Car-body plants need to spot-weld and handle parts in stations where the floor beside the line is already full. They want a six-axis industrial robot arm that stands on its own pedestal at the level of the neighbouring decks and works both outward and down below its own base. It carries a servo welding gun in two-shift duty, among weld spatter, dust and splashed water. Hoses and cables that hang near the tool catch on car bodies and stop the line, so the gun's supplies must stay out of the way.

The buyer is an automation supplier that sells complete welding stations and will order about 150 arms a year. The control cabinet exists and is not part of this job.

The maker is a machine builder with its own machining and welding shop. It has no gear grinder, and its largest mill takes work up to 1.5 m.

| Need | Target or limit |
|---|---|
| Load at the tool flange | 210 kg |
| Reach, turning axis to tool flange | 3.2 m |
| Tool flange below the robot's base | at least 500 mm |
| Turn about the base | full turn, ±180° |
| Speed, each axis moved alone | base 75°/s, shoulder and elbow 95°/s, wrist 110°/s |
| Repeatability at the flange | 0.3 mm |
| Mass with pedestal | at most 3,000 kg, for the plants' cranes |
| Protection | IP65 |
| Safety | ISO 10218-1 |
| Tool face | ISO 9409-1-160-6-M10 and 200-6-M12 |
| Robot base above floor | 950 mm |
| Floor anchors | sixteen M30 on a 1,660 mm circle |
| Gun supplies | two water hoses and one air hose, 10 mm; welding power; motor, signal and bus cables |
| Mains | 400 V, with 24 V for control |
| Manufacturing cost | €55,000 without cabinet |

# The design

## Reaching past the pedestal's edge

The arm must hang down beside its own pedestal. I put the shoulder 850 mm out from the turning axis and only 500 mm above the base. The pedestal's drum has a radius of 712 mm, so the shoulder stands 138 mm outside it. A shoulder 400 mm out would lie inside the edge, and the arm could not hang past it.

The lower arm is 1,175 mm long. Axis 4 runs 250 mm above the elbow, and axes 4 and 5 cross 1,135 mm ahead of it.

## Keeping the elbow's moment off the shoulder

About 490 kg hangs at the elbow, load included. With the arm level that is 490 × 9.81 × 1.175 = 5.65 kN m. Lower arm, rod and cables bring the shoulder to an estimated 6.95 kN m. The forearm's own moment about the elbow is at most about 4.86 kN m. Both estimates must be tested.

| Choice | Alternative | Why it loses |
|---|---|---|
| Elbow driven from the shoulder by crank and rod | Motor and reducer at the elbow | The shoulder would carry both moments, nearly 12 kN m, plus the drive's weight |
| No balancing weight | Counterweight for half the shoulder's moment, 0.6 m behind it | 3,500 / (9.81 × 0.6) = 595 kg, which takes the robot to 3,185 kg |
| Hollow wrist with oblique axes | Ordinary wrist with lines outside | The lines would swing among the car bodies |
| Sand-cast arm | Welded box arm | Many plates to cut, weld and relieve for each arm; a pattern is shared by 150 a year |

The crank is 350 mm long. Near the stretched end it stands 160° from the arm, and the rod's lever falls to 350 × sin 160° = 120 mm. The rod then carries 4.86 / 0.12 = 41 kN. Its 36 mm pin tip sees 20 MPa in shear, half the force on 1,018 mm², and 50 MPa at the drive's 12.25 kN m peak.

Two reducers face each other in the column's rings. The gap between their hubs lets the cables through.

## What each drive gives

Steady torque at standstill is motor torque × ratio × 0.9, or the reducer's rating if that is lower. The wrist figures count the load on the flange face only.

| Axis | Ratio | Needs, N m | Gives, N m | Speed and motor rpm |
|---|---|---|---|---|
| 1 | 211 | acceleration only | 3,040 | 85°/s, 2,990 |
| 2 | 183 | 6,950 | 7,000 | 110°/s, 3,355 |
| 3 | 159 | 4,860 | 4,900 | 110°/s, 2,915 |
| 4 | 138 | 720 | 1,370 | 130°/s, 2,990 |
| 5 | 137.5 | 420 | 980 | 125°/s, 2,865 |
| 6 | 101 | none on its axis | 720 | 190°/s, 3,210 |

Axes 2 and 3 share one 9 kW motor type, and both wrist axes share one gearmotor. That serves the cost limit with fewer bought types. The shoulder brakes hold 75 × 183 = 13.7 kN m and 75 × 159 = 11.9 kN m.

The margin on axis 3 is 40 N m. One kilogram at the wrist costs 9.81 × 1.135 = 11 N m, so less than 4 kg is free. Axis 2 has 50 N m spare, and a kilogram at the elbow costs it 11.5 N m. This decides aluminium for elbow housing, forearm and first wrist body.

## A wrist that the lines can pass through

Axis 5 stands 60° from axis 4, and axis 6 stands 60° from axis 5. The tool can turn back by 120°. At 45° it would reach only 90°. The linings leave 72 mm for the lines in axis 4 and 91 mm in axis 5.

A bevel pair of 12 and 66 teeth drives axis 5, and a spur pair of 19 and 77 drives axis 6. Each joint runs on one crossed-roller bearing. From the load on the flange alone, axis 5's bearing sees about 10 kN equivalent (2.1 kN plus 2 × 665 N m / 0.178 m) against 135 kN static. Its seats are in ductile iron and gear steel, which expand much like the bearing.

The shop cannot grind flanks, so they stay as cut and hardened. The bevel mesh gets 0.17 mm of backlash, set by a shim. At 140 mm radius that is 4 arcmin.

## A full turn and a safe end

A fixed lug would cost about 10° at each end: block and pin have half widths of 35 and 25 mm at a radius of 343 mm. Instead, a 50 mm steel pin leans on either side of a vee in the base. The column's block throws it over and meets it again at 182°. In a runaway the pin bends and is then replaced. It should absorb about 7 kJ, and the loaded arm brings ½ × 5,520 × 1.484² = 6.1 kJ before its motor is counted. The pin resists with at most 190 kN, or 65 kN m about axis 1, so a motor still driving at its 8 kN m peak adds at least 7 × 8 / 65 = 0.9 kJ. That leaves no reserve, so the pin and its vee must be made stronger, and with them the pivot, the block and its dowels, which share the blow. Like the changes named below, this isn't yet in the model that follows; the stop and the column's ring hold up its release. Axes 2 and 3 end on 36 mm polyurethane pads. At 110°/s the mass at the elbow alone brings ½ × 490 × (1.175 × 1.92)² = 1.25 kJ. It isn't shown that a pad takes this within its 20 mm of travel; that must be worked out, and the pads enlarged if they fall short.

## Materials and processes

| Pieces | Material | Process and what it asks |
|---|---|---|
| Base, column, lower arm, crank, rod, shoulder adapters | ductile iron | sand cast; draft, 3 mm on machined faces, openings for the cores |
| Elbow housing, gear cover, forearm, first wrist body | aluminium A356 | sand cast; hardened washers under the heavily loaded forearm and wrist screws |
| Second wrist body, bearing plate, output body | ductile iron | sand cast, machined |
| Gears and pinions | 16MnCr5 | turned, teeth cut, case-hardened; only seats ground |
| Elbow pin, rod pins, idler pin, tool flange | 42CrMo4 | turned from tempered bar |
| Pedestal | S235 | cut plate and rolled strip, welded |
| Cable sleeves | acetal; aluminium on axis 4 | turned |
| Service cover, bushing halves, cable saddle | PA12 | printed from powder, without a mould |
| Motors, reducers, bearings, seals, connectors | bought | standard fits |

The floor flange is 1,770 mm across, too large for the mill. The pedestal's top therefore stays as rolled, and shims of about 1 mm level the four feet.

## Cables and hoses

The lines enter through a sealed plate behind the base. In axis 1 they hang straight over 600 mm and twist by up to 300°/m at the end of the turn. The gun's lines pass between the shoulder hubs, climb inside the lower arm and run through axes 4, 5 and 6 to ports round the tool flange. Beyond the shoulder they come outside only behind the arm's head and elbow. Water unions at the base have a walled duct that drains away from the electrical connectors.

## Building and servicing

1. Weld the pedestal, level and dowel the base, then fit reducer 1 and the column.
2. Push the shoulder reducers in from outside, and hang arm and crank between the cheeks.
3. Build axis 4 into the elbow housing on the bench, pin the housing to the arm, and add the rod.
4. Screw on the forearm and the finished wrist.
5. Draw in the lines, clamp them at mid-travel, close the covers, fill with grease and set the joint zeros.

Shoulder motors come off outward once the arm is propped, because their brakes hold it. Brake release buttons and the encoder battery share one screwed cover. The battery lasts 8.5 Ah / 0.4 mA, about 2.4 years without mains.

## Check against the brief

| Target | Verdict |
|---|---|
| 210 kg | To be tested with the load on the flange face, where axes 2 and 3 have about 1% spare and need stronger reducers if the weighed parts use it up; missed for steady holding with its centre 300 mm ahead |
| 3.2 m | Met: 3.52 m to the flange; axes 4 and 5 cross at 3.17 m |
| 500 mm below base | Met: 560 mm with the arm level and the forearm 60° down |
| Full turn | Met: ±180°, hard stop at 182° |
| Speeds | To be tested: the ratios give 85, 110 and at least 125°/s, but lifting the stretched, loaded arm at 95°/s takes 6,950 × 1.66 = 11.5 kW from a 9 kW motor; its short-time curve must cover 11.5 / 0.9 = 12.8 kW at 2,900 rpm, or axis 2 needs a larger motor |
| 0.3 mm | To be tested; free bevel play alone is 0.25 mm at the flange, and the gearhead's 3 arcmin add 0.03 mm. That leaves 0.02 mm for all other axes, so the bevel pair must be shimmed closer, or bought with ground flanks |
| 3,000 kg | Met by estimate: 2,590 kg, and perhaps 100 kg more |
| IP65, ISO 10218-1 | To be tested, with crash tests of the stops on axes 1, 2 and 3; water and welding power share one room behind the tool flange, so its drain and the IP67 seals on sockets and leads must be tried with a leaking hose, in several poses |
| Tool face, base height, anchors | Met for the holes and recess of 160-6-M10, 950 mm and sixteen 33 mm holes; 200-6-M12 has its holes but no centring recess of its own, so a second tool flange with that recess must be offered |
| Gun supplies, mains | Met: a connection for each line; 400 V motors and 24 V brakes, fed from the cabinet |
| €55,000 | Not costed; shared motors, sand castings and unground teeth serve it, but suppliers' prices and shop hours must be added up before release |
| Two-shift duty | Not shown; the lives of reducers, gears and rod bearings have to be calculated from a real welding cycle |

Weak spots remain:

- **Gun centre ahead of the flange.** At 300 mm, axis 3 needs up to 5.45 kN m, 11% above its steady rating. Axis 4 needs 1.31 kN m and axis 5 0.96 kN m for the load alone, which leaves too little for the wrist's own weight. Such poses must be brief. To hold them, axis 3 needs a reducer rated above 5.45 kN m and axis 4 one above its present 1.47, and axes 4 and 5 need higher ratios, worked out from the wrist's weight and their spare speed; axis 6 can take axis 5's new gearhead. If axis 4's reducer gains more than 4 kg, it overloads axis 2, whose reducer must then be stronger too.
- **Gun lines.** With axes 4, 5 and 6 all at their ends, they twist 600° over 2.28 m. They are wearing parts. Their life under this twist and under weld spatter is still unknown; an endurance test must set the interval for changing them.
- **Column.** The left ring's rim may reach about 190 MPa in iron that yields at 320. This needs a strain test. The rim must be thickened until the measured stress suits the iron's fatigue strength in two-shift duty, not only its yield, which costs some mass.

design.py (build123d, millimetres) builds the pieces and their assembly, and ends with product, the parts list, where each made piece names the folder of its shop programs. Its other words: bodies: what moves as one, the first standing still; joins: how the copies of a body hold; joints: a tree, each at 0 in the pose drawn; stops: copies that meet at the end of a range; loops: pins that close a linkage; couples: gears, screws, belts and cables; followers: pushed along until they touch; order: each copy with the way it comes from, and how far; show: about six seconds of the product at work; stands: false if it is held, hung or bolted down; mounted: what a wall, door or bench holds; pushed: stays until it is moved on; yearly: how many are made in a year; spec: the ratings, loads, sizes and flows of such a product; drives: what moves each axis; tools: tool points with their payload; harnesses: wires and cables with their ends, holds and runs, cut to length. Part 1 of 6:

FILE: design.py
"""Six-axis shelf robot with parallelogram arm and hollow wrist, 210 kg at 3.2 m, on its pedestal."""

import math
from bisect import bisect
from collections import namedtuple
from functools import cache
from itertools import accumulate

from build123d import *


# ---------------------------------------------------------------- planes, patterns and kinds of machined feature

UP, DOWN = Plane.XY, Plane((0, 0, 0), (1, 0, 0), (0, 0, -1))
RIGHT, LEFT = Plane.XZ, Plane((0, 0, 0), (-1, 0, 0), (0, 1, 0))
FRONT, BACK = Plane.YZ, Plane((0, 0, 0), (0, -1, 0), (-1, 0, 0))

Seat = namedtuple("Seat", "plane d top floor cored fit", defaults=(0, False))  # a round face or bore; cored: the opening that the blank has already
Spigot = namedtuple("Spigot", "plane d top floor cleared")  # cleared: the diameter out to which its shoulder is cut
Groove = namedtuple("Groove", "plane d top floor inner")  # a ring groove in a face
Flat = namedtuple("Flat", "plane corners top floor")
Holes = namedtuple("Holes", "plane spots d depth kind blind sink", defaults=("drill", False, None))  # kind: drill, tap, fine or ream; sink: the counterbore's d and depth

PITCH = {3: 0.5, 4: 0.7, 5: 0.8, 6: 1, 8: 1.25, 10: 1.5, 12: 1.75, 16: 2, 24: 3}  # ISO 261
FINE_PITCH = 1.5
CLEAR = {3: 3.4, 4: 4.5, 5: 5.5, 6: 6.6, 8: 9, 10: 11, 12: 13.5, 16: 17.5, 24: 25}  # ISO 273
HEAD = {3: 5.5, 4: 7, 5: 8.5, 6: 10, 8: 13, 10: 16, 12: 18, 16: 24, 24: 36}  # ISO 4762
SOCKET = {3: 2.5, 4: 3, 5: 4, 6: 5, 8: 6, 10: 8, 12: 10, 16: 14, 24: 19}
SINK = {4: 8, 5: 10, 6: 11, 8: 15, 10: 18, 12: 20, 16: 26, 24: 40}  # DIN 974
WASHER = {6: ("ISO 7092", 6.4, 11, 1.6), 8: ("ISO 7092", 8.4, 15, 1.6), 12: ("ISO 7089", 13, 24, 2.5)}
KEY = {19: (6, 2.5, 6), 24: (8, 3, 7), 32: (10, 3, 8)}  # DIN 6885: width, height over the shaft, whole height
DRILL_POINT, LEAD_IN, STOCK, DRAFT, PLAY, TIGHT = 118, 0.8, 3, 1.5, 0.04, 0.02


def at(plane, x=0, y=0, z=0):
    return Plane(plane.origin + Vector(x, y, z), plane.x_dir, plane.z_dir)


def over(plane):
    """The same plane, seen from its other side."""
    return Plane(plane.origin, plane.x_dir, -plane.z_dir)


def spun(plane, angle, spot=(0, 0)):
    return Plane(plane.location * Pos(*spot) * Rot(0, 0, angle))


def polar(r, angle, centre=(0, 0)):
    return centre[0] + r * math.cos(math.radians(angle)), centre[1] + r * math.sin(math.radians(angle))


def circle(d, count, first=0, centre=(0, 0)):
    return [polar(d / 2, first + 360 * k / count, centre) for k in range(count)]


def rect(x0, x1, y0, y1, r=0):
    return [(x0, y0, r), (x1, y0, r), (x1, y1, r), (x0, y1, r)]


def grid(xs, ys, centre=(0, 0)):
    return [(centre[0] + x, centre[1] + y) for y in ys for x in xs]


def clear(plane, spots, m, depth, sunk=0):
    return Holes(plane, spots, CLEAR[m], depth, sink=(SINK[m], sunk) if sunk else None)


def tapped(plane, spots, m, depth, blind=True):
    return Holes(plane, spots, m, depth, "tap", blind)


def reamed(plane, spots, d, depth, blind=True):
    return Holes(plane, spots, d, depth, "ream", blind)


def zero_mark(plane, d=8, depth=10):
    """One of a joint's two gauge seats, which lie in one plane with its axis at zero; but for those of axis 5."""
    return reamed(plane, [(0, 0)], d, depth)


def earth_hole(plane):
    """For the screw of a protective bond; its face stays bare."""
    return tapped(plane, [(0, 0)], 6, 13)


def from_behind(holes):
    """The same through holes, drilled from their other end."""
    return holes._replace(plane=over(holes.plane.offset(-holes.depth)), spots=[(x, -y) for x, y in holes.spots])


def pitch_of(holes):
    return {"tap": PITCH.get(holes.d), "fine": FINE_PITCH}.get(holes.kind, 0)


def drill_size(holes):
    return round(holes.d - (0.2 if holes.kind == "ream" else pitch_of(holes)), 2)


def drill_depth(holes):
    return holes.depth + (0.6 if holes.kind == "ream" else 3 * pitch_of(holes))


def places(holes, lift=0):
    return [holes.plane.location * Pos(x, y, lift) for x, y in holes.spots]


# ---------------------------------------------------------------- axes; heights count from the base's underside

PEDESTAL_H = 950
SHOULDER_X, SHOULDER_Z = 850, 500
ARM_L, CRANK_L, CRANK_DROP = 1175, 350, 5
ELBOW_RISE, FOREARM_L = 250, 1135
WRIST_ANGLE, WRIST_OFFSET = 60, 145
ROD_Y = -140
ROD_PIN = polar(CRANK_L, 180 + CRANK_DROP)  # x and z from the shoulder, and from the elbow
AXIS_2_RANGE, AXIS_3_RANGE = (-50, 170), (-65, 65)

# A polyurethane pad of 95 Shore A ends each way of axes 2 and 3. It is struck on its whole face, and gives 20 before iron meets iron
Pad = namedtuple("Pad", "name w l")
STOP_PAD, BUFFER = Pad("Stop pad", 44, 70), Pad("Buffer", 24, 110)
BUFFER_T, BUFFER_SOLE, BUFFER_SPOTS = 36, 4, [(0, -20), (0, 20)]
OVERRUN, BUFFER_GIVE = {2: 3.3, 3: 2.3}, 10  # so many degrees past the axis's range, the striker lies square on its pad and has pressed it in so far
BUFFER_R, BUFFER_Y, BUFFER_HALF = 235, 160, 32

# ---------------------------------------------------------------- bought drives

Motor = namedtuple("Motor", "name square flange stator brake encoder spigot pcd screw shaft shaft_l plugs kg")  # plugs: power and encoder
PLUG_D = {"M17": 21, "M23": 28, "M40": 46}
MOTOR_1 = Motor("AC servo motor 5 kW, 16 N m, 3000 rpm, 400 V, with 24 V brake of 32 N m and absolute encoder", 190, 20, 170, 60, 55, 180, 215, 12, 32, 60, ("M23", "M23"), 24)
MOTOR_2 = MOTOR_1._replace(name="AC servo motor 9 kW, 50 N m stall, 3400 rpm, 400 V, with 24 V brake of 75 N m and absolute encoder", stator=220, plugs=("M40", "M23"), kg=36)  # both shoulder axes
MOTOR_4 = Motor("AC servo motor 3 kW, 11 N m, 3000 rpm, 400 V, with 24 V brake of 18 N m and absolute encoder", 130, 14, 130, 40, 35, 110, 145, 8, 24, 50, ("M17", "M17"), 11)
MOTOR_5 = Motor("AC servo motor 2.4 kW, 7.9 N m stall, 3300 rpm, 400 V, with 24 V brake of 12 N m and absolute encoder", 110, 12, 135, 38, 32, 95, 115, 6, 19, 40, ("M17", "M17"), 8)
SPIGOT_L, COLLAR_L = 8, 10  # from a motor's flange to its spigot's face, and to its shaft's shoulder
GEARHEAD_D, GEARHEAD_L, GEARHEAD_PILOT, GEARHEAD_SOCKET, GEARHEAD_RATIO = 108, 115, 70, 32, 25
GEARHEAD_COLLAR, GEARHEAD_FLANGE, SHANK_L = 12, 12, 46
GEARING = {1: 4900, 2: 7000, 3: 4900, 4: 1470, 5: 200, 6: 200}  # N m that each reducer gives in steady running
GEARHEAD_SPOTS, GEARHEAD_DOWELS = grid((-63, 63), (-24, 24)), [(62, 0)]  # the pilot takes the tooth force, and a diamond pin the torque

Gear = namedtuple("Gear", "module teeth width thinned", defaults=(0.12,))  # thinned: its share of a mesh's backlash
# The wrist's pairs have 0.04 modules of backlash: 0.17 and 0.10, or 4 arcmin. That takes up 0.23 and 0.14 of run-out, where quench, pilots and bearing leave 0.08 at most.
CENTRE_1, PINION_1, RATIO_1 = Gear(2.5, 116, 28), Gear(2.5, 28, 32), 51
CENTRE_4, IDLER, PINION_4, RATIO_4 = Gear(2, 90, 24), Gear(2, 61, 28), Gear(2, 30, 30), 46
BEVEL_RING, BEVEL_PINION, BEVEL_SHIFT = Gear(4.25, 66, 30, 0.085), Gear(4.25, 12, 30, 0.085), 0.3
RING_6, PINION_6 = Gear(2.5, 77, 30, 0.05), Gear(2.5, 19, 32, 0.05)
GEAR_STEEL = "case-hardening steel 16MnCr5"


def centres(a, b):
    return a.module * (a.teeth + b.teeth) / 2


Taper = namedtuple("Taper", "bore d width cone cup corners roller rollers angle lean apex middle")
ELBOW_BEARING = Taper(60, 110, 29.75, 28, 24, (2, 1.5), 11.8, 19, 14.931, 13.126, -167.352, 187.151)  # ISO 355 32212
ROD_BEARING = Taper(40, 68, 19, 19, 14.5, (1, 1), 6.6, 22, 13.856, 12.358, -114.304, 126.157)  # ISO 355 32008
IDLER_BEARING, PINION_BEARING = (20, 42, 12), (25, 52, 15)  # ISO 15 6004 and 6205
CROSS_BORE, CROSS_D, CROSS_W, CROSS_RACE, CROSS_PILOT = 115, 240, 28, 178, 5  # crossed roller bearing, and the depth of the pilots that centre it
GEAR_PILOT, GEAR_FACE_D = CROSS_BORE - 0.01, 164  # a ring gear's pilot and face are ground in one holding, true to its pitch circle
CROSS_INNER, CROSS_OUTER = circle(139, 12, 15), circle(217, 12, 15)
CLAMP_W, CLAMP_H, CLAMP_T, CLAMP_PITCH = 86, 33, 30, 66  # DIN 3015 cable clamp, one half
CLAMP_SPOTS = grid((-CLAMP_PITCH / 2, CLAMP_PITCH / 2), (0,))
BASE_TRUNK_D, TRUNK_D, ARM_TRUNK_D, FOREARM_TRUNK_D, TOOL_TRUNK_D = 43, 46, 37, 20, 30
CHEEK_CLIP_D, LANTERN_CLIP_D, CLIP_REACH = 17, 25, 22
O_RING_CORD, O_RING_DEPTH, O_RING_W, SQUEEZED = 2.5, 2, 3.4, 0.8  # O-rings and gaskets are squeezed by a fifth
PRELOAD_SHIM = 1  # DIN 988, picked by thickness to preload the taper roller bearings

# ---------------------------------------------------------------- pedestal

DRUM_D, DRUM_T, DRUM_SEAM = 1424, 10, 1  # wall
FLOOR_D, FLOOR_BORE, FLOOR_T = 1770, 1340, 25  # bore
ANCHORS, ANCHOR_D = circle(1660, 16, 11.25), 33
TOP_T, TOP_BORE = 40, 200
TOP_D, LIFTING_SPOTS = DRUM_D - 6, grid((-490, 490), (-330, 330))  # it stands back from the drum's edge, for the seam; threads for four eye bolts
# The welded pedestal is too large for the mill: its top stays as rolled, and each foot's shim is picked by thickness to level the four within 0.1
FOOT_SHIM, FOOT_SHIM_T = [(325, -135, 6), (400, -84, 40), (476, -36, 10), (476, 36, 10), (400, 84, 40), (325, 135, 6)], 1  # it lies on bare metal, and so earths the pedestal
TOP_Z = PEDESTAL_H - FOOT_SHIM_T - TOP_T
DRUM_H = TOP_Z - FLOOR_T
RIB_T, RIBS = 15, 8
RIB = [(0, -20), (-20, 0), (-540, 0), (-540, -60, 20), (-160, -220, 200), (-60, -640, 20), (0, -640)]  # from the corner of drum and top plate

# ---------------------------------------------------------------- base and axis 1

BASE_H, BASE_FLOOR, FOOT_H = 205, 30, 55
BASE_DRUM = [(0, -STOCK), (340, -STOCK), (328, BASE_H, 12), (0, BASE_H)]
BASE_ROOM = [(0, 42), (321, 42, 15), (316, 140, 20), (284, 140), (278, 132), (252, 132), (246, 140), (234, 140), (234, 178), (283, 178), (283, BASE_H + 5), (0, BASE_H + 5)]
FOOT = [(230, -215), (400, -88, 40), (480, -38, 12), (480, 38, 12), (400, 88, 40), (230, 215)]
FOOT_BLEND, FOOT_BLEND_ARC = [(325, FOOT_H - 2), (366, FOOT_H - 2), (335.5, FOOT_H + 1, 20), (333, 95), (325, 95)], 32  # from each foot's top into the drum
FOOT_TOE = [(444, FOOT_H + 10), (446, 44, 6), (500, 44), (500, FOOT_H + 10)]
FEET = (45, 135, 225, 315)
ARCH = [(-190, -10), (-40, BASE_FLOOR, 200), (40, BASE_FLOOR, 200), (190, -10)]
FOOT_SCREWS = clear(UP.offset(FOOT_H), [polar(400, a + d) for a in FEET for d in (-6, 6)], 24, FOOT_H, 25)
BASE_DOWELS = [polar(450, a) for a in FEET[::2]]
BOX_W, BOX_TOP, BOX_LEAN, BOX_HALF = 300, 240, 6, 128
PANEL = Plane((-468, 0, 135), (0, -1, 0), (-math.cos(math.radians(BOX_LEAN)), 0, math.sin(math.radians(BOX_LEAN))))
BOX_ROOM = [(-520, 50), (-520, 220), (-308, 220, 12), (-294, 131), (-294, 50)]
TUNNEL = [(-320, -140), (-268, -140), (-160, -58, 12), (-160, 58, 12), (-268, 140), (-320, 140)]  # shuts the connector box off from the open bore of axis 1
TUNNEL_ROOM = [(-330, -128), (-272, -128, 12), (-190, -62, 12), (-190, 62, 12), (-272, 128, 12), (-330, 128)]
TRUNK_SEAL, TRUNK_SEAL_W, TRUNK_SEAL_H, TRUNK_SEAL_L, DRAIN_D = at(BACK, -160, 0, 91), 96, 72, 30, 30
PANEL_W, PANEL_H, PANEL_T, GASKET_T = 298, 208, 4, 2
PANEL_SPOTS = grid((-139, -46, 46, 139), (-95, 95)) + grid((-139, 139), (0,))
PANEL_FACE = PANEL.offset(SQUEEZED * GASKET_T + PANEL_T)
BOARD_W, BOARD_H, BOARD_T, STANDOFF_H = 120, 54, 1.6, 10
BRAKE_BOARD_AT, ENCODER_BOARD_AT = (-62, 54), (-62, -3)
BOARD_SPOTS = grid((-55, 55), (-22, 22))
BUTTONS, ENABLE_BUTTON, BUTTON_D = grid((-40, -24, -8, 8, 24, 40), (0,)), (54, -10), 10
Heavy = namedtuple("Heavy", "at cut screws")  # a bulkhead housing: the lengths of its cut-out and between its screws
POWER_INLET, SIGNAL_INLET, HEAVY_W = Heavy((52, -58), 113, 130), Heavy((-76, -58), 66, 83), 36  # sizes 24 B and 10 B
MODULE_PITCH = 14.7  # the 24 B frame takes a module for each motor
ROUND_AT, ROUND_CUT = grid((18, 48, 78), (-16,)), 20  # gun motor, gun signals, bus
WELD_AT, WELD_CUT, WELD_INLET_SPOTS = (36, 48), 51, grid((-26, 26), (-26, 26))
ELBOWS_AT, ELBOW_CUT = [(81, 40), (112, -2), (112, 44)], 16  # air, water in, water out
SERVICE_AT, SERVICE_W, SERVICE_L, SERVICE_H, SERVICE_WALL, SERVICE_SPOTS = (-63, 27), 132, 118, 34, 2.5, grid((0,), (-53, 53))  # cover over the release buttons and the battery
CELL_D, CELL_L, CELL_CLIP_AT, CELL_SOCKET, CELL_WAY = 26, 50, (-42, -14), (-46, -7), 16  # size C; its socket on the encoder board looks out through the plate
FRONT_LUG = [(300, 60), (338, 60), (350, 160, 40), (382, 172, 6), (382, 228, 8), (300, 228)]
# The swinging stop is a tough steel pin that leans on either flank of its vee. The block throws it over, steel on steel, and meets it again at 182 degrees.
# In a runaway it bends over the vee's lip, with 9.8 kN m and up to 190 kN, and so takes 7 kJ; the loaded, stretched robot has 6.2 at full speed. It is then renewed
TOGGLE_X, TOGGLE_Z, TOGGLE_D, TOGGLE_ENDS, TOGGLE_SWING = -343, 182, 50, (-26, 178), 30
TOGGLE_WASHER = 35, 2  # one on each side, picked by thickness to suit the cast slot
TOGGLE_PIN, TOGGLE_PIN_L, VEE_HALF, POST_T = 25, 90, TOGGLE_D / 2 + 2.3, 18
CRADLE_H, VEE_LIP, VEE_FLOOR = 86, BOX_TOP + 1 - TOGGLE_Z, -40
CRADLE_SIDE = [(48, VEE_FLOOR - 10, 30), (54, 0, 20), (86, 40), (76, CRADLE_H, 6)]
VEE_SIDE = [(38, VEE_FLOOR, 25), *[(TOGGLE_D / 2 / math.cos(math.radians(TOGGLE_SWING)) + z * math.tan(math.radians(TOGGLE_SWING)), z, r) for z, r in ((16, 0), (VEE_LIP, 20))], (100, VEE_LIP), (100, 100)]
CRADLE, VEE = ([*side, *[(-y, *rest) for y, *rest in side[::-1]]] for side in (CRADLE_SIDE, VEE_SIDE))
TOGGLE_SEAT = at(BACK, TOGGLE_X, 0, TOGGLE_Z)
TOGGLE_PIN_HOLE = reamed(TOGGLE_SEAT.offset(VEE_HALF + POST_T), [(0, 0)], TOGGLE_PIN, TOGGLE_PIN_L)
# The water unions and their hoses lie in a walled duct of their own, which falls toward the base's open, drained bore
DUCT_Y, DUCT_WALL, DUCT_SILL, DUCT_SPOUT = 99, 7, -22, (-205, 98)  # its inner side; its floor on the connector plate; x and z of its far end
DUCT_FLOOR = [(p.X, p.Z) for p in (PANEL.from_local_coords((0, DUCT_SILL, z)) for z in (2 * STOCK, -2 * STOCK))] + [DUCT_SPOUT]
BASE_EARTHS, BOX_DRAIN = [at(BACK, -312, 114, z) for z in (66, 90, 114)], Holes(at(DOWN, -400, 0, BASE_FLOOR), [(0, 0)], 12, 20, "fine")
R1_FLANGE, R1_BODY, R1_BORE, R1_FOOT, R1_SEAT, R1_NECK, R1_TOP = 570, 475, 134, 150, 175, 290, 365
R1_CASE_SPOTS = circle(530, 24, 7.5)
R1_PILOT, R1_INPUT, R1_GEAR_Z = 310, 180, 407
R1_GEAR_SPOTS = circle(157, 6)
CALIBRATION_HOLE = reamed(at(FRONT, 382, 0, 200), [(0, 0)], 20, 20)
BASE_CUTS = [
    *[Flat(spun(DOWN, a), rect(215, 505, -235, 235, 32), STOCK, 0) for a in FEET],
    reamed(DOWN, [(x, -y) for x, y in BASE_DOWELS], 20, 25),
    BOX_DRAIN,
    Seat(UP, R1_FLANGE + 2, BASE_H, R1_SEAT, 468),
    Seat(UP, R1_BODY, R1_SEAT, R1_FOOT - 2, 468, True),
    tapped(UP.offset(R1_SEAT), R1_CASE_SPOTS, 16, 28.5),
    FOOT_SCREWS,
    Flat(PANEL, rect(-165, 165, -120, 120, 32), 2 * STOCK, 0),
    tapped(PANEL, PANEL_SPOTS, 6, 13),
    *map(earth_hole, BASE_EARTHS),
    TOGGLE_PIN_HOLE,
    CALIBRATION_HOLE,
]

# ---------------------------------------------------------------- column

RIGHT_CHEEK = [  # x; its foot, out and up; its crease, out and up; the crown's height, its edge radius and its rise toward the inside. The foot runs round axis 1 as a hub
    (-172, 214, 394, 224, 560, 645, 9, 0), (-150, 220, 394, 234, 585, 700, 9, 0), (-100, 240, 394, 253, 590, 765, 9, 0), (-10, 266, 394, 275, 552, 828, 9, 0),
    (60, 273, 394, 287, 532, 858, 9, 0), (125, 251, 394, 296, 522, 875, 9, 0), (200, 220, 392, 303, 514, 880, 10, 2), (300, 230, 385, 312, 504, 868, 12, 12),
    (470, 254, 385, 325, 492, 820, 14, 22), (660, 284, 372, 325, 480, 762, 14, 18), (780, 290, 358, 320, 470, 722, 12, 6), (890, 280, 350, 296, 470, 676, 8, 0)]
LEFT_CHEEK = [
    (-222, 226, 394, 262, 570, 715, 25, 0), (-190, 244, 394, 292, 580, 772, 35, 0), (-120, 276, 394, 345, 575, 828, 50, 0), (0, 310, 394, 400, 555, 868, 70, 0),
    (150, 328, 392, 432, 530, 886, 85, 0), (290, 332, 385, 440, 500, 888, 95, 0), (480, 340, 385, 440, 460, 868, 110, 8), (600, 345, 379, 428, 440, 818, 110, 10),
    (720, 330, 364, 385, 440, 768, 75, 0), (870, 280, 345, 296, 440, 708, 20, 0)]
CHEEK_ROOT, FOOT_R, CREASE_R = 150, 14, 60  # the cheeks are cut back from their root to the room between them
COLUMN_PLATE_D, COLUMN_FLOOR, COLUMN_DECK, DECK_D, GEAR_ROOF = 540, 402, 465, 424, 445
CHEEK_IN, CHEEK_OUT, CHEEK_SEAT, COVER_Y, MOTOR_Y = 200, 300, 255, 280, 322
COLUMN_ROOM = [(1000, -CHEEK_IN), (110, -CHEEK_IN, 150), (-10, -224, 150), (-120, -190, 150), (-330, -110), (-330, 222), (-40, 235, 300), (130, CHEEK_IN, 300), (1000, CHEEK_IN)]  # open at the rear, round the motor
COLUMN_SOLE = [(208, -230), (329, -230), (329, -322, 8), (-40, -288, 100), (-178, -228, 15), (-308, 4, 30), (-228, 250, 20), (-34, 354, 20), (40, 354, 200), (270, 384, 100), (316, 384, 8), (316, 230), (208, 230)]
RIGHT_WINDOWS = [
    [(192, 822, 36), (280, 842, 40), (392, 715, 260), (412, 508, 26), (226, 532, 34)],
    [(2, 817, 5), (66, 845, 200), (163, 866, 26), (200, 548, 6), (182, 548, 5)],
    [(-10, 812, 5), (-88, 757, 150), (-140, 684, 150), (-152, 626, 10), (-20, 552, 260), (182, 516, 12)]]
LEFT_WINDOWS = [
    [(236, 828, 44), (400, 808, 200), (510, 690, 330), (556, 496, 34), (306, 560, 30)],
    [(200, 818, 25), (-52, 796, 40), (8, 582, 25), (280, 532, 15)],
    [(-72, 790, 12), (-196, 715, 40), (-196, 600, 15), (-10, 584, 12)],
    [(268, 516, 8), (112, 545, 10), (150, 416, 12), (258, 416, 12)],
    [(94, 548, 12), (0, 566, 100), (-196, 583, 15), (-196, 416, 15), (132, 416, 12)]]
LEFT_MOUTH = [(226, 862, 40), (470, 846, 90), (560, 790, 80), (540, 530, 34), (300, 560, 30)]  # the front left window widens to this toward the inside
LOW_WINDOW = [(-156, 612, 8), (-22, 540, 200), (44, 527, 20), (48, 410, 8), (-156, 410, 10)]
CHEEK_SKIN, COLLAR_T, CHEEK_RIB_X, RING_COLLAR = 12, 11, 545, 14
RIGHT_HOLLOW = [(40, 412), (110, 412), (170, 430), (330, 430), (470, 380), (800, 380), (800, 950), (150, 950), (150, 800), (280, 800), (280, 560), (240, 530), (40, 530)]
LEFT_HOLLOW = [(-188, 950), (-188, 700), (200, 700), (200, 412), (330, 412), (330, 360), (800, 360), (800, 950)]
INNER_WALLS = [(LEFT, -900, -400, 18), (LEFT, -410, -130, 11), (RIGHT, 216, 900, 10)]  # they close the cheeks into boxes: side, from, to
CORE_HOLES = [(LEFT.offset(CHEEK_IN), 50, [(-606, 660)]), (RIGHT.offset(CHEEK_IN), 64, [(485, 700), (485, 500), (612, 660), (610, 470)]),
              (UP.offset(377), 60, [(330, 100), (300, -110)]), (UP.offset(377), 56, [(470, 275)])]
TORQUE_BOX = [(205, 378), (570, 378, 15), (570, 484, 20), (205, 522, 20)]  # ties the cheeks to each other and to the hub
TORQUE_WALL, CRANK_WAY = 11, [(425, -300), (425, 20, 60), (566, 190), (566, 300), (700, 300), (700, -300)]
ROD_WAY = [(190, 512), (440, 416), (440, 600), (190, 600)], -85  # over the box's right end, for the link rod when the arm leans back
LEFT_SCOOP = [(0, CHEEK_OUT + STOCK), (232, CHEEK_OUT + STOCK, 10), (292, 450), (0, 450)]
RIGHT_SCOOP = [(0, CHEEK_OUT + STOCK), (230, CHEEK_OUT + STOCK, 8), (330, 450), (0, 450)]
FORK_PADS = [(RIGHT, 308, 321), (RIGHT, -16, 283), (LEFT, -294, 385), (LEFT, 10, 355)]  # side, place along it, face: for the lifting brackets
FORK_PAD_Z, FORK_PAD_T = 428, 36
LUG_FLANK, LUG_ROOTS = BUFFER_HALF + BUFFER_T - BUFFER_GIVE, (240, 250)
STOP_LUG = [(192, LUG_FLANK, 3), (272, LUG_FLANK, 3), (266, LUG_FLANK + 40, 8), (160, LUG_FLANK + 78)]  # along and ahead of the overrunning arm
MOTOR_1_ANGLE = 160
MOTOR_1_SEAT = spun(UP.offset(COLUMN_DECK), MOTOR_1_ANGLE, polar(centres(CENTRE_1, PINION_1), MOTOR_1_ANGLE))
COLUMN_SCREWS = clear(UP.offset(COLUMN_DECK), [polar(186, MOTOR_1_ANGLE + 52.5 + 15 * k) for k in range(18)], 16, COLUMN_DECK - R1_TOP)
COLUMN_DOWEL = polar(200, MOTOR_1_ANGLE + 38)
SLEEVE_1_D, SLEEVE_1_BORE, SLEEVE_1_FLANGE, SLEEVE_1_SPOTS = 128, 116, 160, circle(146, 4, MOTOR_1_ANGLE + 45)
GREASE_1 = Holes(UP.offset(COLUMN_DECK), circle(244, 2, MOTOR_1_ANGLE + 90), 16, COLUMN_DECK - GEAR_ROOF, "fine")
BLOCK_X, BLOCK_L, BLOCK_W, BLOCK_H, BLOCK_EDGE, NOSE_X = -TOGGLE_X, 125, 70, 55, 3, 432
BLOCK_SPOTS, BLOCK_DOWELS = grid((-44, 44), (-17, 17)), reamed(at(DOWN, BLOCK_X, 0, R1_TOP), grid((-16, 16), (0,)), 20, 25)  # the dowels take the blow
COLUMN_CLAMP, COLUMN_EARTHS = Plane((320, 30, 560), (0, 1, 0), (0, 0, 1)), [at(UP, 470, y, 508) for y in (125, 155)]
MAST_T, MAST_BEND, MAST_H, MAST_X, MAST_TOE = 6, 8, 305, (88, 160), 38  # the cable mast holds the trunk on axis 1, so that it hangs and twists over 600 of straight length
MAST_CLAMP, MAST_SPOTS, MAST_HEEL = at(LEFT, 0, -CLAMP_H, MAST_H), grid((102, 146), (0, 26)), MAST_BEND - CLAMP_H  # its bend starts at the heel
MAST_FOOT = [(MAST_X[0], MAST_HEEL), (MAST_X[0], MAST_TOE, 6), (MAST_X[1], MAST_TOE, 6), (MAST_X[1], MAST_HEEL)]
MAST_LEG = [(MAST_X[1], MAST_T + MAST_BEND), (MAST_X[1], 45, 30), (44, MAST_H + 16, 10), (-45, MAST_H + 16, 6), (-45, MAST_H - 20, 20), (MAST_X[0], 45, 30), (MAST_X[0], MAST_T + MAST_BEND)]
CHEEK_CLIPS = [at(DOWN, 600, 240, 372), at(DOWN, 420, -240, 378)]  # the right one lies behind the crank's sweep

Shoulder = namedtuple("Shoulder", "side ring flange body output face case spots dowel ratio motor")  # diameters; y of the output's face and of the case's
AXIS_2 = Shoulder(LEFT, 430, 395, 353, 315, 130, 150, circle(226, 18), polar(75, 270), 183, MOTOR_2)
AXIS_3 = Shoulder(RIGHT, 372, 326, 284, 230, 165, 187, circle(180, 12, 15), polar(66, 0), 159, MOTOR_2)
HUB_PILOT, HUB_T, CASE_STEP, ADAPTER_LIP = 100, 35, 16, 12  # the spigot that centres the adapter is a step smaller than the case
PLUG_SPOTS = [(0, 116), (0, -116)]
GAUGE_BOSS = at(FRONT, SHOULDER_X + AXIS_2.ring / 2 + 14, 235, SHOULDER_Z)


def case_spots(s):
    return circle(s.flange - 21, 24, 7.5)


def case_holes(s):
    """Four sunk screws and a dowel hold and clock a reducer's case while its adapter is off."""
    face, thick = UP.offset(COVER_Y), COVER_Y - CHEEK_SEAT
    return clear(face, circle(s.flange - 21, 4, 45), 8, thick, 9), reamed(face, circle(s.flange - 21, 1, 90), 8, thick, False)


def cheek_cuts(s):
    side = at(s.side, SHOULDER_X, 0, SHOULDER_Z)
    return [Seat(side, s.ring + 4, CHEEK_OUT + STOCK, CHEEK_OUT, s.flange - 2 * STOCK), Seat(side, s.flange - 3 * STOCK, CHEEK_SEAT + STOCK, CHEEK_SEAT, s.body - 2 * STOCK),
            Seat(side, s.flange + ADAPTER_LIP + 3, CHEEK_OUT, COVER_Y - 1, s.flange - 2 * STOCK), Seat(side, s.flange, COVER_Y - 1, CHEEK_SEAT, s.flange - 2 * STOCK),
            Seat(side, s.body, CHEEK_SEAT, CHEEK_IN + 14, s.body - 2 * STOCK, True), tapped(side.offset(CHEEK_SEAT), case_spots(s), 12, 41, False),
            tapped(side.offset(CHEEK_SEAT), case_holes(s)[0].spots, 8, 17), reamed(side.offset(CHEEK_SEAT), case_holes(s)[1].spots, 8, 12)]


def adapter_cuts(s):
    rim, top, pilot, deep = CHEEK_OUT - COVER_Y, MOTOR_Y - COVER_Y, s.body - CASE_STEP, SPIGOT_L + 1
    return [Seat(DOWN, s.flange + 2 * ADAPTER_LIP, STOCK, 0, pilot - 2 * STOCK), Seat(DOWN, pilot - 3 * STOCK, STOCK - deep, -deep, 66), Seat(DOWN, pilot, 0, -deep, pilot - 3 * STOCK, True),
            Seat(UP, 290, top + STOCK, top, 66), Seat(UP, s.motor.spigot, top, top - SPIGOT_L - 1, 66, True),
            Holes(UP.offset(rim + STOCK), case_spots(s), CLEAR[12], rim + STOCK, sink=(SINK[12] + 2, STOCK)),
            tapped(UP.offset(top), circle(s.motor.pcd, 4, 45), 12, 19), Holes(UP.offset(top), PLUG_SPOTS, 16, top - deep, "fine")]


COLUMN_CUTS = [
    Seat(DOWN, COLUMN_PLATE_D + 10, STOCK - R1_TOP, -R1_TOP, R1_PILOT - 2 * STOCK),
    Flat(DOWN, rect(240, 450, -66, 66, 32), STOCK - R1_TOP, -R1_TOP),
    Seat(DOWN, R1_PILOT, -R1_TOP, -R1_TOP - 16, R1_PILOT - 2 * STOCK, True),
    from_behind(COLUMN_SCREWS),
    reamed(at(DOWN, z=R1_TOP), [(COLUMN_DOWEL[0], -COLUMN_DOWEL[1])], 12, 18),
    tapped(at(DOWN, BLOCK_X, 0, R1_TOP), BLOCK_SPOTS, 16, 26),
    BLOCK_DOWELS,
    Seat(UP, DECK_D - 22, COLUMN_DECK + STOCK, COLUMN_DECK, SLEEVE_1_D - 2 * STOCK),
    Flat(MOTOR_1_SEAT, rect(-97, 87, -97, 97, 11), STOCK, 0),
    Seat(MOTOR_1_SEAT, MOTOR_1.spigot, 0, -SPIGOT_L - 1, 84, True),
    Seat(DOWN, SLEEVE_1_D, 1 - GEAR_ROOF, -COLUMN_DECK - STOCK - 1, SLEEVE_1_D - 2 * STOCK),
    Seat(UP, SLEEVE_1_D, COLUMN_DECK, COLUMN_DECK - 4, SLEEVE_1_D - 1, True),
    GREASE_1,
    tapped(MOTOR_1_SEAT, circle(MOTOR_1.pcd, 4, 45), 12, 24),
    tapped(UP.offset(COLUMN_DECK), SLEEVE_1_SPOTS, 5, 12),
    tapped(UP.offset(COLUMN_DECK), MAST_SPOTS, 6, 12),
    Flat(COLUMN_CLAMP, rect(-56, 56, -40, 40, 11), STOCK, 0),
    tapped(COLUMN_CLAMP, CLAMP_SPOTS, 6, 14),
    *map(earth_hole, COLUMN_EARTHS),
    *cheek_cuts(AXIS_2), *cheek_cuts(AXIS_3),
    *[tapped(side.offset(face), [(x, FORK_PAD_Z)], 16, 24) for side, x, face in FORK_PADS],
    *[tapped(seat, [(0, 0)], 6, 12) for seat in CHEEK_CLIPS],
    zero_mark(at(FRONT, NOSE_X, 0, R1_TOP + 18), 12, 16),  # over the base's bush
    zero_mark(GAUGE_BOSS), zero_mark(at(FRONT, SHOULDER_X + AXIS_3.ring / 2, -GAUGE_BOSS.origin.Y, SHOULDER_Z)),
]

# ---------------------------------------------------------------- lower arm, crank and link rod

ARM_ROWS = [(0, -118, 178, 30, 40), (300, -112, 183, 17, 20), (600, -104, 168, 10, 14), (900, -95, 140, 9, 14), (ARM_L, -84, 104, 10, 15)]  # z, rear x, front x
ARM_HALF, ARM_RIGHT, ARM_SLANT, ARM_TAPER, ARM_CORNER = 110, 95, 5.7, 4, 20  # the right flank runs in toward the rear, and a little toward the head, where the elbow's lever passes it
KNEE = [(56, ARM_L + 20), (126, 1010), (146, 925), (200, 925), (200, ARM_L + 20)]
ARM_HUB_D, ARM_HEAD_D, ARM_HEAD_HALF, ARCH_R, ARCH_Y = 336, 150, 108, 190, 72
PIN_LANDS = 62, 61  # the elbow pin's seats, left and right, are stepped so that each land is pressed over its own length only
ARCH_T, ARCH_BLEND, ARCH_MOUTH = 8, 42, rect(-50, 50, -42, 56, 20)  # the vault that closes the arm's foot, at its thin end; its blend into the hub, and the cables' way through it
ARCH_HAUNCH = [(146, -15, 120), (ARCH_R, 60, 40)]  # radius and -y: the arch narrows toward the hub, so that front and rear wall stand on it at full thickness
ARM_NOTCH = [(-150, -200), (ARCH_Y, -200), (ARCH_Y, 84, ARCH_BLEND), (-150, 84)]
ARM_HEEL = [(-150, -200), (ARCH_Y, -200), (ARCH_Y, 52, 110), (0, 125), (-150, 125)]  # the rear wall runs out into the hub's rim
ARM_RECESS = [(-130, 330), (-10, 330, 15), (-48, 450, 60), (-42, 1040, 30), (-130, 1040)]
ARM_WINDOW = rect(-72, -4, 520, 890, 30)
ARM_LUG = Plane((-74, -101, 351), (0, -1, 0), (-math.cos(math.radians(19)), 0, -math.sin(math.radians(19))))  # the face of the slanted lug on the right flank
ARM_SCREWS = clear(RIGHT.offset(HUB_T - AXIS_2.face), AXIS_2.spots, 16, HUB_T)
ARM_CLAMPS = [at(RIGHT, 0, 50, 152), at(BACK, -99, 44, 945)]
ARM_EARTHS = [spun(ARM_CLAMPS[1], 0, (x, 0)) for x in (60, 80, 100)]
ARM_BUFFERS = [(at(FRONT, BUFFER_HALF, BUFFER_Y, BUFFER_R), STOP_PAD), (at(BACK, -BUFFER_HALF, BUFFER_Y, BUFFER_R), STOP_PAD), (ARM_LUG, BUFFER)]
ARM_CUTS = [
    Seat(LEFT, ARM_HUB_D + 6, AXIS_2.face + STOCK, AXIS_2.face, HUB_PILOT - 2 * STOCK),
    Seat(LEFT, HUB_PILOT, AXIS_2.face, AXIS_2.face - HUB_T - STOCK - 1, HUB_PILOT - 2 * STOCK, True),
    from_behind(ARM_SCREWS._replace(plane=ARM_SCREWS.plane.offset(STOCK), depth=HUB_T + STOCK)),
    reamed(LEFT.offset(AXIS_2.face), [AXIS_2.dowel], 12, 18),
    Seat(ARM_SCREWS.plane, 256, STOCK, 0, HUB_PILOT),
    *[cut for side, d in zip((LEFT, RIGHT), PIN_LANDS) for cut in (Seat(at(side, z=ARM_L), ARM_HEAD_D + 10, ARM_HEAD_HALF + STOCK, ARM_HEAD_HALF, 54), Seat(at(side, z=ARM_L), d, ARM_HEAD_HALF, 54, 54, True))],
    *[tapped(seat, CLAMP_SPOTS, 6, 14) for seat in ARM_CLAMPS],
    *map(earth_hole, ARM_EARTHS),
    *[tapped(seat, BUFFER_SPOTS, 6, 14) for seat, _ in ARM_BUFFERS],
    zero_mark(at(FRONT, ARM_HUB_D / 2, ARM_HALF + 8)),
]

EYE_D, EYE_HALF, EYE_SHOULDER, ROD_SEAL = 100, 29, 2.5, (50, 68, 7)
FORK_GAP, FORK_HALF, FORK_BOSS, EYE_ROOM = 27, 50, EYE_HALF + 1, EYE_HALF + 4  # from the rod's middle
PIN_TIP, PIN_COLLAR, PIN_FLANGE, PIN_FLANGE_T, PIN_SPOTS = 36, 56, 86, 9, circle(71, 3, 90)


def fork_cuts(side):
    """A rod pin's seats; the plane lies in the rod's middle and looks toward the pin's flange."""
    return [Seat(side, EYE_D - 6, FORK_HALF + STOCK, FORK_HALF, PIN_COLLAR - 2 * STOCK), Seat(side, PIN_COLLAR, FORK_HALF, EYE_ROOM - 1, PIN_COLLAR - 2 * STOCK, True),
            Seat(side, PIN_COLLAR - 2, STOCK - FORK_BOSS, -FORK_BOSS, PIN_TIP - 2 * STOCK), Seat(side, PIN_TIP, -FORK_BOSS, 2 - FORK_HALF, PIN_TIP - 2 * STOCK, True), tapped(side.offset(FORK_HALF), PIN_SPOTS, 6, FORK_HALF - EYE_ROOM, False)]


CRANK_HUB_D = 232
CRANK_WEB = [(0, 100), (-200, -8, 100), (-272, -46, 8), (-272, -84, 8), (-170, -96, 100), (0, -100)]
CRANK_HEEL = (-205, -52), 40  # where the fork's ears start
CRANK_STRIKER = Plane(Rot(0, -AXIS_3_RANGE[1] - OVERRUN[3], 0) * ARM_LUG.offset(BUFFER_T - BUFFER_GIVE).location)  # a flat on the inner ear, for the arm's buffer
CRANK_FORK = at(LEFT, ROD_PIN[0], ROD_Y, ROD_PIN[1])
CRANK_CUTS = [
    Seat(RIGHT, CRANK_HUB_D + 12, AXIS_3.face + STOCK, AXIS_3.face, HUB_PILOT - 2 * STOCK),
    Seat(RIGHT, HUB_PILOT, AXIS_3.face, AXIS_3.face - 51, HUB_PILOT - 2 * STOCK, True),
    tapped(RIGHT.offset(AXIS_3.face), AXIS_3.spots, 16, 30),
    reamed(RIGHT.offset(AXIS_3.face), [AXIS_3.dowel], 12, 18),
    *fork_cuts(CRANK_FORK),
    zero_mark(at(FRONT, CRANK_HUB_D / 2, ROD_Y)),
]

ROD_NOTCH = [(-14, 420, 40), (-36, 378, 20), (-36, 282, 20), (-8, 212, 100)]  # its pad stands in it
ROD_OUTLINE = [(-44, 0), (-150, 360, 400), (-142, 720, 600), (-42, ARM_L), (46, ARM_L), (-4, 740, 1500), *ROD_NOTCH, (40, 0)]
ROD_THIN, ROD_THICK = 20, 38  # half widths
ROD_RAMPS = [((-170, 800), (60, 430), -55), ((-170, 0), (60, 240), 55)]  # the thin edge of each ramp, and how far along the rod it rises
ROD_BUFFER = at(FRONT, -34, 0, 332)
ROD_NIPPLES = tapped(BACK.offset(EYE_D / 2), [(0, 0), (0, ARM_L)], 6, 21, False)  # grease goes in between the bearings
ROD_CUTS = [
    *[cut for side in (LEFT, RIGHT) for z in (0, ARM_L) for cut in (Seat(at(side, z=z), EYE_D + 6, EYE_HALF + STOCK, EYE_HALF, 60), Seat(at(side, z=z), ROD_BEARING.d - 2 * TIGHT, EYE_HALF, EYE_SHOULDER, 60, True))],
    tapped(ROD_BUFFER, BUFFER_SPOTS, 6, 14),
    ROD_NIPPLES,
]

# ---------------------------------------------------------------- elbow housing and axis 4; from the elbow's axis

EAR_D, EAR_IN, EAR_OUT, CONE_Y = 148, 114, 208, 168
CAP_D, CAP_T, CAP_SPOTS = 142, 10, circle(127, 6)
HOUSING_REAR, HOUSING_FRONT, LOBE_FRONT = -50, 60, 6
HOUSING = [(-186, 88), (-186, 400, 20), (-60, 425, 150), (110, 410, 120), (185, 290, 150), (200, 88)]  # y and z
LEVER = [(ROD_PIN[0] - 72, ROD_PIN[1] - 12, 45), (-150, 195, 300), (22, 400, 20), (HOUSING_FRONT - 4, 400), (HOUSING_FRONT - 4, 20), (-42, -56), (-84, -6, 50), (-150, -14, 150), (ROD_PIN[0] - 8, ROD_PIN[1] - 64, 45)]
LEVER_BACK = [(-270, -82), (-90, -127, 200), (70, -127), (70, -60), (-270, -60)]  # x and y: the lever thins from its fork to where it passes the gear cover
LEVER_RELIEF = [(-80, 62), (-127, 132, 30), (-127, 450), (-80, 450)]  # y and z: clear of the gear cover's face
LEVER_CORE, LEVER_CORE_Y, LEVER_CORE_T = [(-262, 40, 14), (-222, -12, 20), (-140, 16, 25), (-140, 100, 25), (-200, 100, 40)], -150, 36  # it is cored to a closed box
LEVER_CORE_PRINT = (-200, 38), 40  # in the box's inner wall
LEVER_SLOT = [(-90, 68), (48, 68, 55), (84, 14, 60), (180, -36), (180, -90), (-90, -90)]  # from the rod's pin
LEVER_POCKETS = [([(-112, 182, 15), (40, 196, 15), (40, 268, 15), (-42, 268, 20)], 24, 13), ([(-125, 112, 5), (40, 124, 8), (40, 172, 8), (-60, 160, 30)], 45, 4)]  # outline, depth, and the floor's blend
FLANK_POCKETS = [([(10, 96, 6), (44, 96, 6), (44, 132, 6), (10, 158, 6)], 140), ([(10, 172, 6), (44, 146, 6), (44, 236, 6), (10, 262, 6)], 164)]  # over the left ear: outline, and y of the floor
BACK_POCKET = [(-166, 278, 6), (-166, 384, 8), (-72, 384, 6), (-124, 340, 60)]
EAR_POCKET = [(72, 62), (72, 110, 10), (108, 134, 10), (122, 86, 10), (152, 80, 8), (152, 62, 8)]  # cores out each ear's root
AXIS_4 = at(FRONT, z=ELBOW_RISE)
TRAIN_ANGLE = -14
IDLER_AT = polar(centres(CENTRE_4, IDLER), TRAIN_ANGLE)
MOTOR_4_AT = polar(centres(CENTRE_4, IDLER) + centres(IDLER, PINION_4), TRAIN_ANGLE)
LOBE_R, COVER_R, COVER_T, GEAR_ROOM = 86, 120, 14, (98, 54)
WING = [(90, 300), (305, 200), (335, 440, 8), (90, 440)]
WING_POCKETS = [[(160, 424, 6), (306, 424, 6), (234, 345, 6)], [(317, 418, 6), (298, 275, 6), (243, 336, 6)]]
LOAD_PADS, LOAD_PAD_TOP = [(-125, -85), (55, 95)], 450
R4_FLANGE, R4_BODY, R4_FACE, R4_OUTPUT, R4_PILOT, R4_INPUT, R4_GEAR_X = 324, 270, 112, 284, 130, 124, -18
R4_CASE_SPOTS, R4_GEAR_SPOTS = circle(303, 16, 11.25), circle(104, 6)
SLEEVE_4_D, SLEEVE_4_BORE, SLEEVE_4_FLANGE, SLEEVE_4_SPOTS = 80, 72, 112, circle(98, 4, 45)
COVER_SPOTS = [polar(109, TRAIN_ANGLE + a) for a in (80, 130, 180, 230, 280)] + [
    polar(86, TRAIN_ANGLE + a, polar(128, TRAIN_ANGLE)) for a in (80, 280)] + [polar(75, a, MOTOR_4_AT) for a in (-90, 0, 90)]
LANTERN_L, LANTERN_D, COVER_GASKET_T = 160, 104, 1
LEVER_FORK = at(RIGHT, ROD_PIN[0], ROD_Y, ROD_PIN[1])
HOUSING_BACK = over(AXIS_4.offset(HOUSING_REAR))
HOUSING_EARTH = at(BACK, HOUSING_REAR + 4, 70, 100)


def flipped(spots):
    return [(x, -y) for x, y in spots]


COVER_DOWELS = [polar(109, TRAIN_ANGLE + 155), polar(72, -45, MOTOR_4_AT)]
COVER_DOWEL_HOLES = reamed(HOUSING_BACK, flipped(COVER_DOWELS), 8, 12)
IDLER_SEAT = over(spun(AXIS_4.offset(R4_GEAR_X + 2), 0, IDLER_AT))
ELBOW_SEAL, SLEEVE_4_SEAL, PINION_SEAL = (70, 90, 10), (80, 100, 10), (25, 40, 7)  # DIN 3760
HOUSING_CUTS = [
    Seat(AXIS_4, R4_FLANGE + 8, HOUSING_FRONT + STOCK, HOUSING_FRONT, R4_BODY - 2 * STOCK),
    Seat(AXIS_4, R4_BODY, HOUSING_FRONT, 20, R4_BODY - 2 * STOCK, True),
    tapped(AXIS_4.offset(HOUSING_FRONT), R4_CASE_SPOTS, 10, 24),
    Flat(HOUSING_BACK, [(-124, -124, 40), (335, -124, 32), (335, 155, 32), (-58, 155, 32), (-124, 33, 40)], STOCK, 0),
    tapped(HOUSING_BACK, flipped(COVER_SPOTS), 8, 18),
    COVER_DOWEL_HOLES,
    Seat(IDLER_SEAT, 34, STOCK, 0),
    Seat(IDLER_SEAT, IDLER_BEARING[0], 0, -12, 0, True),
    tapped(IDLER_SEAT.offset(-12), [(0, 0)], 8, 17),
    *[cut for side in (LEFT, RIGHT) for cut in (Seat(side, EAR_D + 6, EAR_OUT + STOCK, EAR_OUT, 104), Seat(side, ELBOW_BEARING.d, EAR_OUT, CONE_Y - 4, 84, True),
                                                Seat(side, 90, CONE_Y - 4, CONE_Y - 16, 78, True), tapped(side.offset(EAR_OUT), CAP_SPOTS, 6, 17))],
    *fork_cuts(LEVER_FORK),
    earth_hole(HOUSING_EARTH),
    tapped(RIGHT.offset(-LOAD_PADS[0][0]), grid((-28, 6, 40), (418, 438)), 8, 14),
    tapped(RIGHT.offset(FORK_HALF - ROD_Y), [(-166, 140), (-166, 80), (-128, 110)], 8, 14),
    zero_mark(at(UP, 30, 0, 421), depth=12),
]
LANTERN_AT = MOTOR_4_AT[0], -MOTOR_4_AT[1]  # on the gear cover, whose face on the housing is z = 0
LANTERN_BACK, LANTERN_MOUTH = spun(UP.offset(LANTERN_L), 0, LANTERN_AT), over(spun(UP, 0, LANTERN_AT))
LANTERN_CLIP = Plane((LANTERN_AT[0], LANTERN_AT[1] + LANTERN_D / 2 + 14, 96), (1, 0, 0), (0, 1, 0))
COVER_SCREWS = Holes(UP.offset(COVER_T + STOCK), flipped(COVER_SPOTS), CLEAR[8], COVER_T + STOCK, sink=(16, STOCK))
GREASE_4 = Holes(COVER_SCREWS.plane, [(105, -38), (135, 88)], 16, COVER_T + STOCK, "fine")  # fill and drain
RETAINER_T, RETAINER_HOLES = 2, tapped(LANTERN_MOUTH, circle(82, 3, TRAIN_ANGLE), 4, 10)
SADDLE_T, SADDLE_BEND, SADDLE_HOLES = 5, 45, tapped(COVER_SCREWS.plane, [polar(68, a) for a in (205, 270, 335)], 5, 9)

GEAR_COVER_CUTS = [
    Flat(DOWN, rect(-135, 335, -155, 135, 32), STOCK, 0),
    Seat(DOWN, 100, 0, -10, 84, True),
    Seat(LANTERN_MOUTH, PINION_BEARING[1] - TIGHT, 0, -PINION_BEARING[2], 34, True),
    Seat(LANTERN_MOUTH, 40, -PINION_BEARING[2], -25, 34, True),
    reamed(DOWN, COVER_DOWELS, 8, 10),
    Flat(LANTERN_BACK, rect(-80, 80, -80, 80, 32), STOCK, 0),
    Seat(LANTERN_BACK, MOTOR_4.spigot, 0, -SPIGOT_L - 1, 84, True),
    tapped(LANTERN_BACK, circle(MOTOR_4.pcd, 4, 45), 8, 20, False),
    COVER_SCREWS, GREASE_4, RETAINER_HOLES, SADDLE_HOLES,
    tapped(LANTERN_CLIP, [(0, 0)], 6, 12),
]

# ---------------------------------------------------------------- forearm; from the face of the axis 4 reducer

WRIST_SEAM = -250  # from the crossing of axes 4 and 5
SEAM_X = FOREARM_L + WRIST_SEAM - R4_FACE
FOREARM_ROWS = [(15, -100, 100, -100, 100), (250, -100, 100, -100, 100), (350, -103, 103, -113, 100),
                (470, -114, 114, -135, 100), (620, -128, 128, -138, 116), (SEAM_X + STOCK, -138, 138, -138, 138)]
NAME_PAD = [(-102, 22, 3), (102, 22, 3), (82, 80, 4), (-82, 80, 4)]
FOREARM_FLANGE_D, FOREARM_FLANGE_T, FOREARM_WALL, SEAM_D, SEAM_BORE = 312, 24, 13, 276, 220  # wall and bore
THROAT_D, THROAT_X = 184, 590  # beside the windows the wall thickens inward, and stays closed behind the screws' pockets
GUSSET = [(20, 90), (20, 154), (45, 150, 20), (90, 116, 120), (200, 92)]
FOREARM_SPOTS = [polar(128, a + d) for a in FEET for d in (-27, -9, 9, 27)]
FOREARM_DOWEL = polar(100, 270)
HOOD_HALF, POCKET_HALF, HOOD_START, POCKET_START = 94, 82, 415, 448
HOOD_TOP = [(HOOD_START - 20, 114), (SEAM_X + 20, 140), (SEAM_X + 20, 200), (HOOD_START - 20, 200)]
SIDE_WINDOW = [(612, -16, 18), (755, -20, 16), (755, 52, 18), (612, 18, 18)]
SEAM_SIDE_SPOTS = [(s * y, z) for s in (1, -1) for y, z in (polar(126, a) for a in (34, 0))]
SEAM_LOW_SPOTS = [polar(121, a) for a in (-61, -80, -100, -119)]
SCALLOP, SCALLOP_D = grid((-165, 165), (3,)), 90  # it leads the driver into each side window
DRIVER_WAY, SEAM_POCKET, LOW_POCKET = 11, 48, 78  # the upper screws are reached through flutes; the pockets under the belly take a torque wrench with its bit
SEAM_DOWELS, SEAM_T = [polar(124, a) for a in (-40, -140)], 16
FOREARM_CLAMP = Plane((490, 0, -92), (0, 1, 0), (0, 0, 1))
FOREARM_EARTHS = [spun(FOREARM_CLAMP, 0, (x, 0)) for x in (-54, 54)]
GUARD_D, GUARD_BEND, GUARD_TAIL = 14, 45, 14
GUARD_5_SOCKET = at(UP, 431, 0, 114)
SEAM_DOWEL_HOLES = reamed(FRONT.offset(SEAM_X), SEAM_DOWELS, 8, 12)
FOREARM_CUTS = [
    Seat(BACK, FOREARM_FLANGE_D + 8, STOCK, 0, R4_PILOT - 2 * STOCK),
    Seat(BACK, R4_PILOT, 0, -FOREARM_FLANGE_T - 8, R4_PILOT - 2 * STOCK, True),
    from_behind(clear(FRONT.offset(FOREARM_FLANGE_T + STOCK), FOREARM_SPOTS, 12, FOREARM_FLANGE_T + STOCK)),
    reamed(BACK, [FOREARM_DOWEL], 12, 18),
    *[Flat(Plane((0, 0, 0), (1, 0, 0), (0, *polar(1, a))), rect(FOREARM_FLANGE_T, FOREARM_FLANGE_T + 24, -82, 82, 11), FOREARM_FLANGE_D / 2, 101.5) for a in FEET],
    Flat(FRONT.offset(SEAM_X), rect(-150, 150, -150, 150, 32), STOCK, 0),
    clear(FRONT.offset(SEAM_X), SEAM_SIDE_SPOTS + SEAM_LOW_SPOTS, 8, SEAM_T),
    SEAM_DOWEL_HOLES,
    *[Flat(Plane((0, 0, 0), (1, 0, 0), (0, y, 0)), rect(SEAM_X - SEAM_T - SEAM_POCKET, SEAM_X - SEAM_T, -z * math.copysign(1, y) - 13, -z * math.copysign(1, y) + 13, 5.5), abs(y) + 26, abs(y) - 8) for y, z in SEAM_SIDE_SPOTS],
    *[Flat(DOWN, rect(SEAM_X - SEAM_T - LOW_POCKET, SEAM_X - SEAM_T, y - 13, y + 13, 5.5), SEAM_D / 2 + 1, -z - 20) for y, z in SEAM_LOW_SPOTS],
    tapped(FOREARM_CLAMP, CLAMP_SPOTS, 6, 14),
    *map(earth_hole, FOREARM_EARTHS),
    Holes(GUARD_5_SOCKET.offset(4), [(0, 0)], GUARD_D + 0.2, 24, blind=True),
    zero_mark(at(UP, FOREARM_FLANGE_T / 2, 0, FOREARM_FLANGE_D / 2)),
]

# ---------------------------------------------------------------- wrist; from the crossing of axes 4 and 5

AXIS_5 = Plane((0, 0, 0), (0, 1, 0), (polar(1, WRIST_ANGLE)[0], 0, polar(1, WRIST_ANGLE)[1]))  # its y points to the bevel pinion
AXIS_6 = at(FRONT, z=WRIST_OFFSET)
MOTOR_5_RISE = 72
GEARHEAD_5 = at(BACK, -165, 0, MOTOR_5_RISE)
GEARHEAD_6 = at(BACK, 140, 0, WRIST_OFFSET + centres(RING_6, PINION_6))
GEARHEAD_DOWEL_HOLES = {5: reamed(GEARHEAD_5, GEARHEAD_DOWELS, 10, 13), 6: reamed(GEARHEAD_6, GEARHEAD_DOWELS, 10, 13)}
BEVEL_APEX = MOTOR_5_RISE / math.sin(math.radians(WRIST_ANGLE))
PINION_CONE = math.degrees(math.atan(math.sin(math.radians(WRIST_ANGLE)) / (BEVEL_RING.teeth / BEVEL_PINION.teeth + math.cos(math.radians(WRIST_ANGLE)))))
RING_CONE = WRIST_ANGLE - PINION_CONE
CONE_L = BEVEL_PINION.module * BEVEL_PINION.teeth / 2 / math.sin(math.radians(PINION_CONE))
BOWL_D, BOWL_RIM, BOWL_BORE, CROSS_5, PLATE_TOP, SHIM_T = 326, 58, 290, 22, 72, 2
BOWL, BOWL_BLEND = [(0, -96), (100, -96, 40), (BOWL_D / 2, -52, 55), (BOWL_D / 2, 200), (0, 200)], 24  # it is blended into the tube, and then cut off at its rim
BOWL_ROOM = [(0, -70), (92, -70), (92, -40), (146, -40, 3), (146, 41), (BOWL_BORE / 2 - STOCK, 43), (BOWL_BORE / 2 - STOCK, BOWL_RIM + 10), (0, BOWL_RIM + 10)]
WRIST_SEAL = (170, 200, 12)
WRIST_HOOD_TOP, WRIST_HOOD_R, HATCH_Z, HATCH_D, HATCH_BORE, HATCH_T = 143, 35, -140, 172, 130, 3
HATCH, HATCH_SPOTS = at(DOWN, -8, 0, HATCH_Z), circle(154, 6, 30)
SEAM_BEVEL = 2
BOWL_PAD, BOWL_PAD_ANGLES, BOWL_PAD_ARC = [(BOWL_D / 2 - 4, -8), (BOWL_D / 2 + 2, -2, 3), (BOWL_D / 2 + 2, 26, 3), (BOWL_D / 2 - 4, 32)], (186, 332), 22  # a raised field on either side
NOSE, NOSE_OUT, NOSE_R = [(0, -59), (140, -59, 28), (140, BOWL_RIM - 1, 5), (0, BOWL_RIM - 1)], 45, 182  # the bowl runs out into a nose, whose flat carries the gauge bush and a mastering pin
NOSE_BUSH, NOSE_MARK, DOME_MARK = (zero_mark(Plane(AXIS_5.from_local_coords((0, -r, z)), (0, 1, 0), -AXIS_5.y_dir), d, depth) for r, z, d, depth in ((NOSE_R, -10, 12, 12), (NOSE_R, 35, 8, 14), (134, 84, 8, 10)))
PLATE_R, PLATE_EDGE = 155, 2
PLATE_SPOTS = [polar(PLATE_R, 90 + s * a) for s in (1, -1) for a in range(24, 121, 16)]
NOSE_SPOTS = [polar(PLATE_R, 270 + a) for a in (-38, -13, 13, 38)]  # under the second body, so they are screwed from below
GUARD_5_PAD = at(UP, -215, 0, WRIST_HOOD_TOP + 2)
NOSE_SCREWS = Holes(over(AXIS_5.offset(-66)), flipped(NOSE_SPOTS), CLEAR[6], 68, sink=(SINK[6] + 1, 66))
BOWL_RING = 298
BOWL_GROOVE = Groove(AXIS_5.offset(BOWL_RIM), BOWL_RING - 2 * O_RING_DEPTH + 2 * O_RING_W, 0, -O_RING_DEPTH, BOWL_RING - 2 * O_RING_DEPTH)
GREASE_5 = [Holes(at(side, *(AXIS_5.z_dir * -10)).offset(BOWL_D / 2), [(0, 0)], 16, 18, "fine") for side in (LEFT, RIGHT)]
